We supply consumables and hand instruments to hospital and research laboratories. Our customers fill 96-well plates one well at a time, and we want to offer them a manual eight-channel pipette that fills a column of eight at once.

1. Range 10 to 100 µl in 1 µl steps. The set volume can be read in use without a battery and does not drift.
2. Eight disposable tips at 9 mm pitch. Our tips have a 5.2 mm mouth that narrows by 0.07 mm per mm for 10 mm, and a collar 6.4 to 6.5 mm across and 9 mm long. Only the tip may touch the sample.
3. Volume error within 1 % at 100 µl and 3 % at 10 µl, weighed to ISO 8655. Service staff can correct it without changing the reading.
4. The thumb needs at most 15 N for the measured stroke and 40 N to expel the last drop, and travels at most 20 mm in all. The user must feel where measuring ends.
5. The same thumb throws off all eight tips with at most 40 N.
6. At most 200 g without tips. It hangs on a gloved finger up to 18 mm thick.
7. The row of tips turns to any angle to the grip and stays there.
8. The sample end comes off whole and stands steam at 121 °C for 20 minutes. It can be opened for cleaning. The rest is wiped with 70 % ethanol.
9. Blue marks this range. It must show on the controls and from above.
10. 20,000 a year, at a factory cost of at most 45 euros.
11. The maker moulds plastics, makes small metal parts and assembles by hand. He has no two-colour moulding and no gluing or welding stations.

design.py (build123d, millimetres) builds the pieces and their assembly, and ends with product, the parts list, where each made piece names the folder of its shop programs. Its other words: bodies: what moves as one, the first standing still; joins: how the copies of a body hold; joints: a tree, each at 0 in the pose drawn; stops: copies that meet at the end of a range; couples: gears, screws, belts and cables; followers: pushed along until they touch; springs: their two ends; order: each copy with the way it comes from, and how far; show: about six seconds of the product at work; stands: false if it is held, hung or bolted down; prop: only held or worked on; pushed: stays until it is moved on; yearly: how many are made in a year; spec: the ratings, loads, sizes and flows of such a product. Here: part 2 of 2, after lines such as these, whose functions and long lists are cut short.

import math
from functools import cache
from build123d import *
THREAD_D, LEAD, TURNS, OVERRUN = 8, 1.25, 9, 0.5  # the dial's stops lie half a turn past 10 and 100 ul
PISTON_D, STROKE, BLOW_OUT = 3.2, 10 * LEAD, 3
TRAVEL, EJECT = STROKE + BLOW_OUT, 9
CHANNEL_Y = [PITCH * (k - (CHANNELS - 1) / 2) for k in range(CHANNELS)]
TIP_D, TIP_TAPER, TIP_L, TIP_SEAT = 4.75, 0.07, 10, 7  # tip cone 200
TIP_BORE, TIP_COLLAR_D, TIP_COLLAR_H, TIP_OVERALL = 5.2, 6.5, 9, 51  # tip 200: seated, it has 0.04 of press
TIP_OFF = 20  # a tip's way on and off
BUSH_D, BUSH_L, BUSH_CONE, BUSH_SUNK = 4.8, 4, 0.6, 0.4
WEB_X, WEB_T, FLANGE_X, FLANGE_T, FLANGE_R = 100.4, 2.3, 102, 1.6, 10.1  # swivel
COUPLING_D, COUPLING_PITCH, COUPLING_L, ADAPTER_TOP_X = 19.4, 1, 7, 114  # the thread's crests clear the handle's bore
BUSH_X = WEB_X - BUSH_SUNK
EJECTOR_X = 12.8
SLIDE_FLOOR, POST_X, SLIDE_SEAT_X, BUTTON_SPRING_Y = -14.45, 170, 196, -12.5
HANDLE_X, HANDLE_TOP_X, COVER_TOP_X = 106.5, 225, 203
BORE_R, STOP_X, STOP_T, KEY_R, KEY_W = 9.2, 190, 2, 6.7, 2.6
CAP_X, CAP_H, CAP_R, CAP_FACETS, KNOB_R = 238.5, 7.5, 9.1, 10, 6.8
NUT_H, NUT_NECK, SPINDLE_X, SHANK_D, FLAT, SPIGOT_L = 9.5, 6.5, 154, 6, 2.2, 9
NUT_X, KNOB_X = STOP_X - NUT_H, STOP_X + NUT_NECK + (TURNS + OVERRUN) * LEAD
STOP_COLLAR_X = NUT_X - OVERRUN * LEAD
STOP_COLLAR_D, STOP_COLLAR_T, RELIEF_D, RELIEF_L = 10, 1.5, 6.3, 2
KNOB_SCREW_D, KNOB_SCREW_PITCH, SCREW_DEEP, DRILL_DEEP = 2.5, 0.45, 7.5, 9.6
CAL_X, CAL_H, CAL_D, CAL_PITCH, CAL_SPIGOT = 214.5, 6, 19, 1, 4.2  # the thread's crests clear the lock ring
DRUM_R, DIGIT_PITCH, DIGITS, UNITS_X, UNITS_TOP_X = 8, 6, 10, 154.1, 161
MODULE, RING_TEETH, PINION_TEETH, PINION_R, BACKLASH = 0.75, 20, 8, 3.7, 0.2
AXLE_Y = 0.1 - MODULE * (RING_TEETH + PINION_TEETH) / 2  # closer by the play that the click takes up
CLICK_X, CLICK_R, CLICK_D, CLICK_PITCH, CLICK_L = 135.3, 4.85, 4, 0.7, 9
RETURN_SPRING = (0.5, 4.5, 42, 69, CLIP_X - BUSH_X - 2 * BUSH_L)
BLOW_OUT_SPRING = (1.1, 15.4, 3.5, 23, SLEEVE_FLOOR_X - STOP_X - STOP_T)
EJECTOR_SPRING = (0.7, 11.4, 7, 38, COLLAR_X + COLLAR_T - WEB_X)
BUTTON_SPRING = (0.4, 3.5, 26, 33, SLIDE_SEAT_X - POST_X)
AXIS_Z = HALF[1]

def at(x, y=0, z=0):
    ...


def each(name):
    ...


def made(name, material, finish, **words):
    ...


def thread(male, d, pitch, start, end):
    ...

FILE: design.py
def put(name, way, travel):
    return {"put": [name] if isinstance(name, str) else name, "from": way, "travel": travel}


def joint(name, kind, on, y=0, **words):
    return {"name": name, "type": kind, "on": on, "moves": name, "at": at(UNITS_X, y), "axis": [1, 0, 0], **words}


def spring(copy, fixed, moving, x, sizes, y=0):
    return {"copy": copy, "from": [fixed, at(x, y)], "to": [moving, at(x + sizes[-1], y)]}


GREY, BLUE, BLACK, WHITE, STEEL = "#c9cdd1 plastic", "#4c74ad plastic", "#17181c plastic", "#e6e4dc plastic", "stainless steel"
TOP, FOOT, SIDE, ABOVE, BELOW = [1, 0, 0], [-1, 0, 0], [0, -1, 0], [0, 0, 1], [0, 0, -1]
CLICK = "ball plunger M4 x 9, slot, steel, with thread lock, 4 to 9 N"
GREASE = "PFPE grease"
SPINDLE_TOP = KNOB_X + SPIGOT_L - SPINDLE_X
SEALS = [list(pair) for pair in zip(each("Piston seal"), each("Piston"))]
TAPERS = [list(pair) for pair in zip(each("Tip"), each("Tip cone"))]
CAL_THREAD = thread(False, CAL_D, CAL_PITCH, [CAL_X - CAL_PITCH, 0, 0], [CAL_X + CAL_H + 0.3, 0, 0])
SOCKET_THREAD = thread(False, COUPLING_D, COUPLING_PITCH, [HANDLE_X, 0, 0], [HANDLE_X + COUPLING_L + COUPLING_PITCH, 0, 0])
ADAPTER_THREAD = thread(True, COUPLING_D, COUPLING_PITCH, [0, 0, HANDLE_X - FLANGE_X], [0, 0, HANDLE_X + COUPLING_L - FLANGE_X])
UNSCREWED, TIPS_MET = -360 * COUPLING_L / COUPLING_PITCH, TIP_SEAT - EJECTOR_X

product = {
    "name": "8-channel pipette, 10 to 100 ul",
    "yearly": 20000,
    "pieces": {
        **made("Handle body", "PC-ABS", GREY, threads=[CAL_THREAD, SOCKET_THREAD], set=True),
        **made("Side cover", "PC-ABS", GREY),
        **made("Hook insert", "PP", BLUE),
        **made("Lens", "PC", "clear"),
        **made("Ejector button", "acetal (POM)", "#48659f plastic"),
        **made("Cap", "PP", BLUE),
        **made("Plunger knob", "acetal (POM)", "#bfc3c7 plastic"),
        **made("Spindle", "brass C360", "brass", lubricant=GREASE, threads=[
            thread(True, THREAD_D, LEAD, [0, 0, STOP_COLLAR_X + RELIEF_L - SPINDLE_X], [0, 0, KNOB_X - SPINDLE_X]),
            thread(False, KNOB_SCREW_D, KNOB_SCREW_PITCH, [0, 0, SPINDLE_TOP], [0, 0, SPINDLE_TOP - SCREW_DEEP])]),
        **made("Volume nut", "acetal (POM)", WHITE, threads=[thread(False, THREAD_D, LEAD, [0, 0, 0], [0, 0, NUT_H + NUT_NECK])]),
        **made("Calibration nut", "acetal (POM)", GREY, threads=[thread(True, CAL_D, CAL_PITCH, [0, 0, 0], [0, 0, CAL_H])]),
        **made("Blow-out sleeve", "acetal (POM)", WHITE),
        **made("Units ring", "acetal (POM)", BLACK, lubricant=GREASE),
        **made("Digit ring", "acetal (POM)", BLACK),
        **made("Carry pinion", "PA6", WHITE),
        **made("Counter retainer", "PBT-GF30", BLACK),
        **made("Neck adapter", "PPSU", GREY, threads=[ADAPTER_THREAD]),
        **made("Upper shell", "PP-GF30", GREY),
        **made("Lower shell", "PP-GF30", GREY),
        **made("Ejector bar", "PP-GF30", "#343648 plastic"),
        **made("Ejector collar", "PPSU", WHITE),
        **made("Piston bar", "PPS-GF40", BLACK),
        **made("Piston rod", "stainless steel 303", STEEL),
        **made("Rod bush", "brass C360", "brass", lubricant=GREASE),
        **made("Tip cone", "PVDF", "#0b0b0d plastic"),
        **made("Piston seal", "rubber EPDM", "black rubber", shore_a=60, lubricant=GREASE),
        **made("Seal ring", "PP", WHITE),
        **made("Piston", "stainless steel 316", STEEL),
        **made("Return spring", "stainless steel 304", STEEL),
        **made("Blow-out spring", "stainless steel 304", STEEL),
        **made("Ejector spring", "stainless steel 304", STEEL),
        **made("Button spring", "stainless steel 304", STEEL),
        "Piston cushion": {"bought": "ORING 3x1", "material": "rubber EPDM", "shore_a": 70},
        "Friction ring": {"bought": "ORING 14x2", "material": "rubber EPDM", "shore_a": 70, "lubricant": GREASE},
        "Lock ring": {"bought": "ORING 15x1", "material": "rubber EPDM"},
        "Shell screw": {"bought": "TAPPING 2.2x6.5", "material": "stainless steel 304", "finish": STEEL},
        "Rod clip": {"bought": "DIN6799 1.9", "material": "stainless spring steel 301", "finish": STEEL},
        "Knob screw": {"bought": "ISO7045 M2.5x8", "material": "stainless steel 304", "finish": STEEL},
        "Axle": {"bought": "ISO2338 1.5x16"},
        "Click body": {"bought": CLICK, "material": "mild steel", "finish": "blackened steel", "grams": 0.67, "threads": [thread(True, CLICK_D, CLICK_PITCH, [0, 0, -CLICK_L], [0, 0, 0])]},
        "Click ball": {"bought": CLICK, "material": "hardened steel", "finish": "hardened steel", "grams": 0.064},
        "Tip": {"bought": "pipette tip 200 ul", "material": "PP medical", "finish": "clear", "grams": 0.24, "prop": True},
    },
    "bodies": {
        "handle": ["Handle body-1"],
        "plunger": ["Volume nut-1"],
        "volume": ["Spindle-1", "Plunger knob-1", "Knob screw-1", "Cap-1"],
        "calibration": ["Calibration nut-1", "Lock ring-1"],
        "blow-out": ["Blow-out sleeve-1"],
        "units": ["Units ring-1"], "tens": ["Digit ring-1"], "hundreds": ["Digit ring-2"],
        "first carry": ["Carry pinion-1"], "second carry": ["Carry pinion-2"],
        "click": ["Click ball-1"],
        "button": ["Ejector button-1"],
        "coupling": ["Neck adapter-1", "Friction ring-1"],
        "head": ["Upper shell-1", "Lower shell-1", *each("Shell screw"), *each("Tip cone"), *each("Piston seal"), *each("Seal ring"), "Rod bush-1", "Ejector spring-1"],
        "pistons": ["Piston bar-1", "Piston rod-1", "Return spring-1", "Rod bush-2", "Rod clip-1", *each("Piston"), *each("Piston cushion")],
        "ejector": ["Ejector bar-1", "Ejector collar-1"],
        "tips": each("Tip"),
    },
    "joins": [["Side cover-1", "Handle body-1", "snap"], ["Hook insert-1", "Handle body-1", "snap"], ["Lens-1", "Handle body-1", "snap"],
              ["Handle body-1", "Axle-1", "stake"], ["Cap-1", "Plunger knob-1", "snap"], ["Ejector collar-1", "Ejector bar-1", "snap"],
              ["Piston bar-1", "Piston rod-1", "overmould"]],
    "joints": [
        joint("plunger", "slide", "handle", range=[-TRAVEL, 0]),  # at 100 ul; each turn of the dial shortens it by one lead
        joint("volume", "screw", "plunger", pitch=LEAD, range=[-360 * (TURNS + OVERRUN), 360 * OVERRUN], holds_by=["Click ball-1", "Units ring-1"]),
        # Half a turn each way, 4 ul, is what calibration uses; no stop ends it there
        joint("calibration", "screw", "handle", pitch=CAL_PITCH, range=[-180, 180], holds_by=["Lock ring-1", "Handle body-1"]),
        joint("blow-out", "slide", "calibration", range=[-BLOW_OUT, 0]),  # the sleeve rises and falls with the nut, but need not turn with it
        *[joint(name, "hinge", "handle") for name in ("units", "tens", "hundreds")],
        *[joint(name, "hinge", "handle", AXLE_Y) for name in ("first carry", "second carry")],
        {"name": "click", "type": "slide", "on": "handle", "moves": "click", "at": at(CLICK_X, -CLICK_R), "axis": SIDE, "range": [0, 0.7]},
        joint("button", "slide", "handle", BUTTON_SPRING_Y, range=[-EJECT, 0]),
        joint("coupling", "screw", "handle", pitch=COUPLING_PITCH, range=[UNSCREWED, 0], comes_out=True),
        joint("head", "hinge", "coupling", holds_by=["Friction ring-1", "Upper shell-1"]),
        joint("pistons", "slide", "head", range=[-TRAVEL, OVERRUN * LEAD]),
        joint("ejector", "slide", "head", range=[-EJECT, 0]),
        joint("tips", "slide", "head", CHANNEL_Y[0], range=[-TIP_OFF, 0], loose=True, holds_by=TAPERS[0]),
    ],
    "stops": [
        {"joint": "plunger", "at": 0, "between": ["Volume nut-1", "Handle body-1"]},
        {"joint": "plunger", "at": -TRAVEL, "between": ["Plunger knob-1", "Blow-out sleeve-1"]},
        {"joint": "blow-out", "at": -BLOW_OUT, "between": ["Blow-out sleeve-1", "Handle body-1"]},
        {"joint": "volume", "at": 360 * OVERRUN, "between": ["Spindle-1", "Volume nut-1"]},
        {"joint": "volume", "at": -360 * (TURNS + OVERRUN), "between": ["Plunger knob-1", "Volume nut-1"]},
        {"joint": "coupling", "at": 0, "between": ["Neck adapter-1", "Handle body-1"]},
        {"joint": "button", "at": 0, "between": ["Ejector button-1", "Handle body-1"]},
        {"joint": "button", "at": -EJECT, "between": ["Ejector button-1", "Handle body-1"]},
    ],
    "couples": [
        {"follows": "units", "drive": "volume", "ratio": 1, "between": ["Units ring-1", "Spindle-1"]},
        {"follows": "hundreds", "drive": "second carry", "ratio": -PINION_TEETH / RING_TEETH, "between": ["Digit ring-2", "Carry pinion-2"]},
    ],
    "followers": [
        {"joint": "pistons", "between": ["Piston rod-1", "Spindle-1"], "toward": 1},
        {"joint": "blow-out", "between": ["Blow-out sleeve-1", "Plunger knob-1"], "toward": 1},
        {"joint": "ejector", "between": ["Ejector collar-1", "Ejector button-1"], "toward": 1},
        {"joint": "tips", "between": ["Tip-1", "Ejector bar-1"], "toward": 1},  # their tapers keep them seated until the bar strips them
        {"joint": "click", "between": ["Click ball-1", "Units ring-1"], "toward": -1},
        {"joint": "first carry", "between": ["Carry pinion-1", "Units ring-1"], "pushed": True},
        {"joint": "tens", "between": ["Digit ring-1", "Carry pinion-1"], "pushed": True},
        {"joint": "second carry", "between": ["Carry pinion-2", "Digit ring-1"], "pushed": True},
    ],
    "springs": [
        spring("Return spring-1", "head", "pistons", BUSH_X + BUSH_L, RETURN_SPRING),
        spring("Blow-out spring-1", "handle", "blow-out", STOP_X + STOP_T, BLOW_OUT_SPRING),
        spring("Ejector spring-1", "head", "ejector", WEB_X, EJECTOR_SPRING),
        spring("Button spring-1", "handle", "button", POST_X, BUTTON_SPRING, BUTTON_SPRING_Y),
    ],
    "order": [
        {"put": ["Handle body-1"]},
        {"group": "spindle", "steps": [{"put": ["Spindle-1"]}, put("Volume nut-1", TOP, 35)]},
        put("@spindle", FOOT, 110),
        put("Units ring-1", FOOT, 60), put("Digit ring-1", FOOT, 50), put("Digit ring-2", FOOT, 45), put("Counter retainer-1", FOOT, 40),
        put(["Click body-1", "Click ball-1"], SIDE, 12),
        {"group": "carry", "steps": [{"put": ["Axle-1"]}, put("Carry pinion-1", TOP, 10), put("Carry pinion-2", FOOT, 10)]},
        put("@carry", SIDE, 10),  # the forks are staked here
        put("Lens-1", ABOVE, 6),
        put("Blow-out spring-1", TOP, 35), put("Blow-out sleeve-1", TOP, 32),
        {"group": "calibration", "steps": [{"put": ["Calibration nut-1"]}, put("Lock ring-1", FOOT, 4)]}, put("@calibration", TOP, 15),
        put("Plunger knob-1", TOP, 26), put("Knob screw-1", TOP, 42), put("Cap-1", TOP, 10), put("Hook insert-1", TOP, 10),
        put("Button spring-1", SIDE, 6), put("Ejector button-1", SIDE, 12), put("Side cover-1", SIDE, 10),
        {"group": "head", "steps": [
            {"put": ["Ejector bar-1"]},
            {"put": each("Tip cone"), "path": [[27, 0, 0], [0, 0, 10]]},
            {"put": each("Piston seal"), "path": [[7, 0, 0], [0, 0, 10]]},
            {"put": each("Seal ring"), "path": [[4, 0, 0], [0, 0, 10]]},
            {"group": "pistons", "steps": [{"put": each("Piston")}, put(each("Piston cushion"), FOOT, 32)]},
            {"put": ["@pistons"], "path": [[10, 0, 0], [0, 0, 10]]},
            {"group": "bar", "steps": [{"put": ["Piston rod-1"]}, put("Piston bar-1", FOOT, 6)]}, put("@bar", ABOVE, 12),
            {"group": "swivel", "steps": [{"put": ["Neck adapter-1"]}, put("Friction ring-1", FOOT, 5)]}, put("@swivel", TOP, 56),
            put("Lower shell-1", BELOW, 15), put("Upper shell-1", ABOVE, 15), put(each("Shell screw"), BELOW, 16),
            # Both springs go on from outside, once the shells are shut
            put("Ejector spring-1", TOP, 56), put("Ejector collar-1", TOP, 33),
            put("Rod bush-1", TOP, 56), put("Return spring-1", TOP, 52), put("Rod bush-2", TOP, 9), put("Rod clip-1", [0, 1, 0], 6)]},
        put("@head", FOOT, 50),
        put(each("Tip"), FOOT, 10),  # by the user
    ],
    "show": [
        {"move": {"plunger": -STROKE}, "seconds": 0.6}, {"move": {"plunger": 0}, "seconds": 0.8},
        {"move": {"plunger": -TRAVEL}, "seconds": 0.7}, {"move": {"plunger": 0}, "seconds": 0.5},
        {"move": {"button": -EJECT}, "seconds": 0.5}, {"move": {"button": 0, "tips": -TIP_OFF}, "seconds": 0.4},
        {"move": {"volume": -1800, "tips": -TIP_OFF}, "seconds": 2.5},
    ],
    "stands": False,
    "spec": {
        "size": [CAP_X + CAP_H, 89.5, 2 * AXIS_Z], "grams": 177,  # without tips
        "mates": [["Tip cone-1", "tip cone 200"], ["Tip cone-1", "pitch 9"]],
        # Only vapour and splashes reach these, and only the head, unscrewed, goes into the autoclave
        "wetted": [*each("Tip cone"), *each("Piston seal"), *each("Piston")], "meets": ["water", "ethanol", "autoclave"], "range_c": [4, 121],
        "work": [{"drive": "plunger", "by": "finger", "out": "pistons", "travel": TRAVEL, "newtons": 3},
                 {"drive": "button", "by": "finger", "out": "ejector", "travel": EJECT, "newtons": 29}],
        "loads": [{"joint": "plunger", "newtons": 40}, {"joint": "button", "newtons": 40},
                  {"on": "Tip cone-1", "newtons": 10, "way": TOP, "at": at(0, CHANNEL_Y[0])}],
        "flows": [{"of": "air", "bar": 0.1, "in": at(20, CHANNEL_Y[0]), "out": at(1, CHANNEL_Y[0]), "bore": 2}],
        "acts": [
            {"act": "swivel head", "joint": "head", "from": 0, "to": 90, "grip": "Upper shell-1", "at": at(58, -40, 6.5), "hold": "Handle body-1",
             "by": [["Friction ring-1", "Upper shell-1"], ["Friction ring-1", "Lower shell-1"], ["Neck adapter-1", "Upper shell-1"]],
             "curve": [[0, 0], [2, 6], [6, 5.5], [90, 5.5]], "source": "worked"},
            {"act": "volume dial", "joint": "volume", "from": 0, "to": -360 * TURNS, "grip": "Cap-1", "at": at(CAP_X + 3, -8.6), "hold": "Handle body-1",
             "by": [["Click ball-1", "Units ring-1"], ["Spindle-1", "Volume nut-1"], "Return spring-1", "ball plunger's spring"],
             "curve": [[0, 16], [-10, 34], [-18, 11], [-26, -12], [-35, -1], [-36, 16], [-46, 34], [-54, 11], [-3204, 16], [-3214, 34], [-3222, 11], [-3240, 0]], "source": "worked"},
            {"act": "tip on", "joint": "tips", "from": -TIP_OFF, "to": 0, "grip": "Tip-1", "at": at(TIP_SEAT - TIP_COLLAR_H / 2, CHANNEL_Y[0], TIP_COLLAR_D / 2), "hold": "Handle body-1",
             "by": TAPERS, "curve": [[-TIP_OFF, 0], [-0.35, 0], [0, 46]], "source": "worked"},
            {"act": "plunger first stop", "joint": "plunger", "from": 0, "to": -STROKE, "grip": "Cap-1", "at": at(CAP_X + CAP_H), "hold": "Handle body-1",
             "by": ["Return spring-1", *SEALS], "curve": [[0, 0], [-0.1, 6.6], [-STROKE, 9.1]], "source": "worked"},
            {"act": "release to fill", "joint": "plunger", "from": -STROKE, "to": 0, "grip": "Cap-1", "at": at(CAP_X + CAP_H), "hold": "Handle body-1",
             "by": ["Return spring-1", *SEALS], "curve": [[-STROKE, -6.5], [0, -4]], "source": "worked"},
            {"act": "plunger blow-out", "joint": "plunger", "from": -STROKE, "to": -TRAVEL, "grip": "Cap-1", "at": at(CAP_X + CAP_H), "hold": "Handle body-1",
             "by": ["Return spring-1", "Blow-out spring-1", *SEALS],
             "curve": [[-STROKE, 9.1], [-STROKE - 0.1, 22.5], [-TRAVEL, 26.7]], "source": "worked"},
            {"act": "tip eject", "joint": "button", "from": 0, "to": -EJECT, "grip": "Ejector button-1", "at": at(219.7, -19), "hold": "Handle body-1",
             "by": ["Button spring-1", "Ejector spring-1", *TAPERS],
             "curve": [[0, 0], [-0.1, 5.5], [TIPS_MET, 8.5], [TIPS_MET - 0.2, 38], [TIPS_MET - 0.55, 9], [-EJECT, 10.3]], "source": "worked"},
            {"act": "unscrew head", "joint": "coupling", "from": 0, "to": UNSCREWED, "grip": "Upper shell-1", "at": at(58, -40, 6.5), "hold": "Handle body-1",
             "by": [["Neck adapter-1", "Handle body-1"], "tightened by hand, with a pin locking the swivel"],
             "curve": [[0, 0], [-2, 600], [-30, 40], [UNSCREWED, 15]], "source": "worked"},
        ],
    },
}
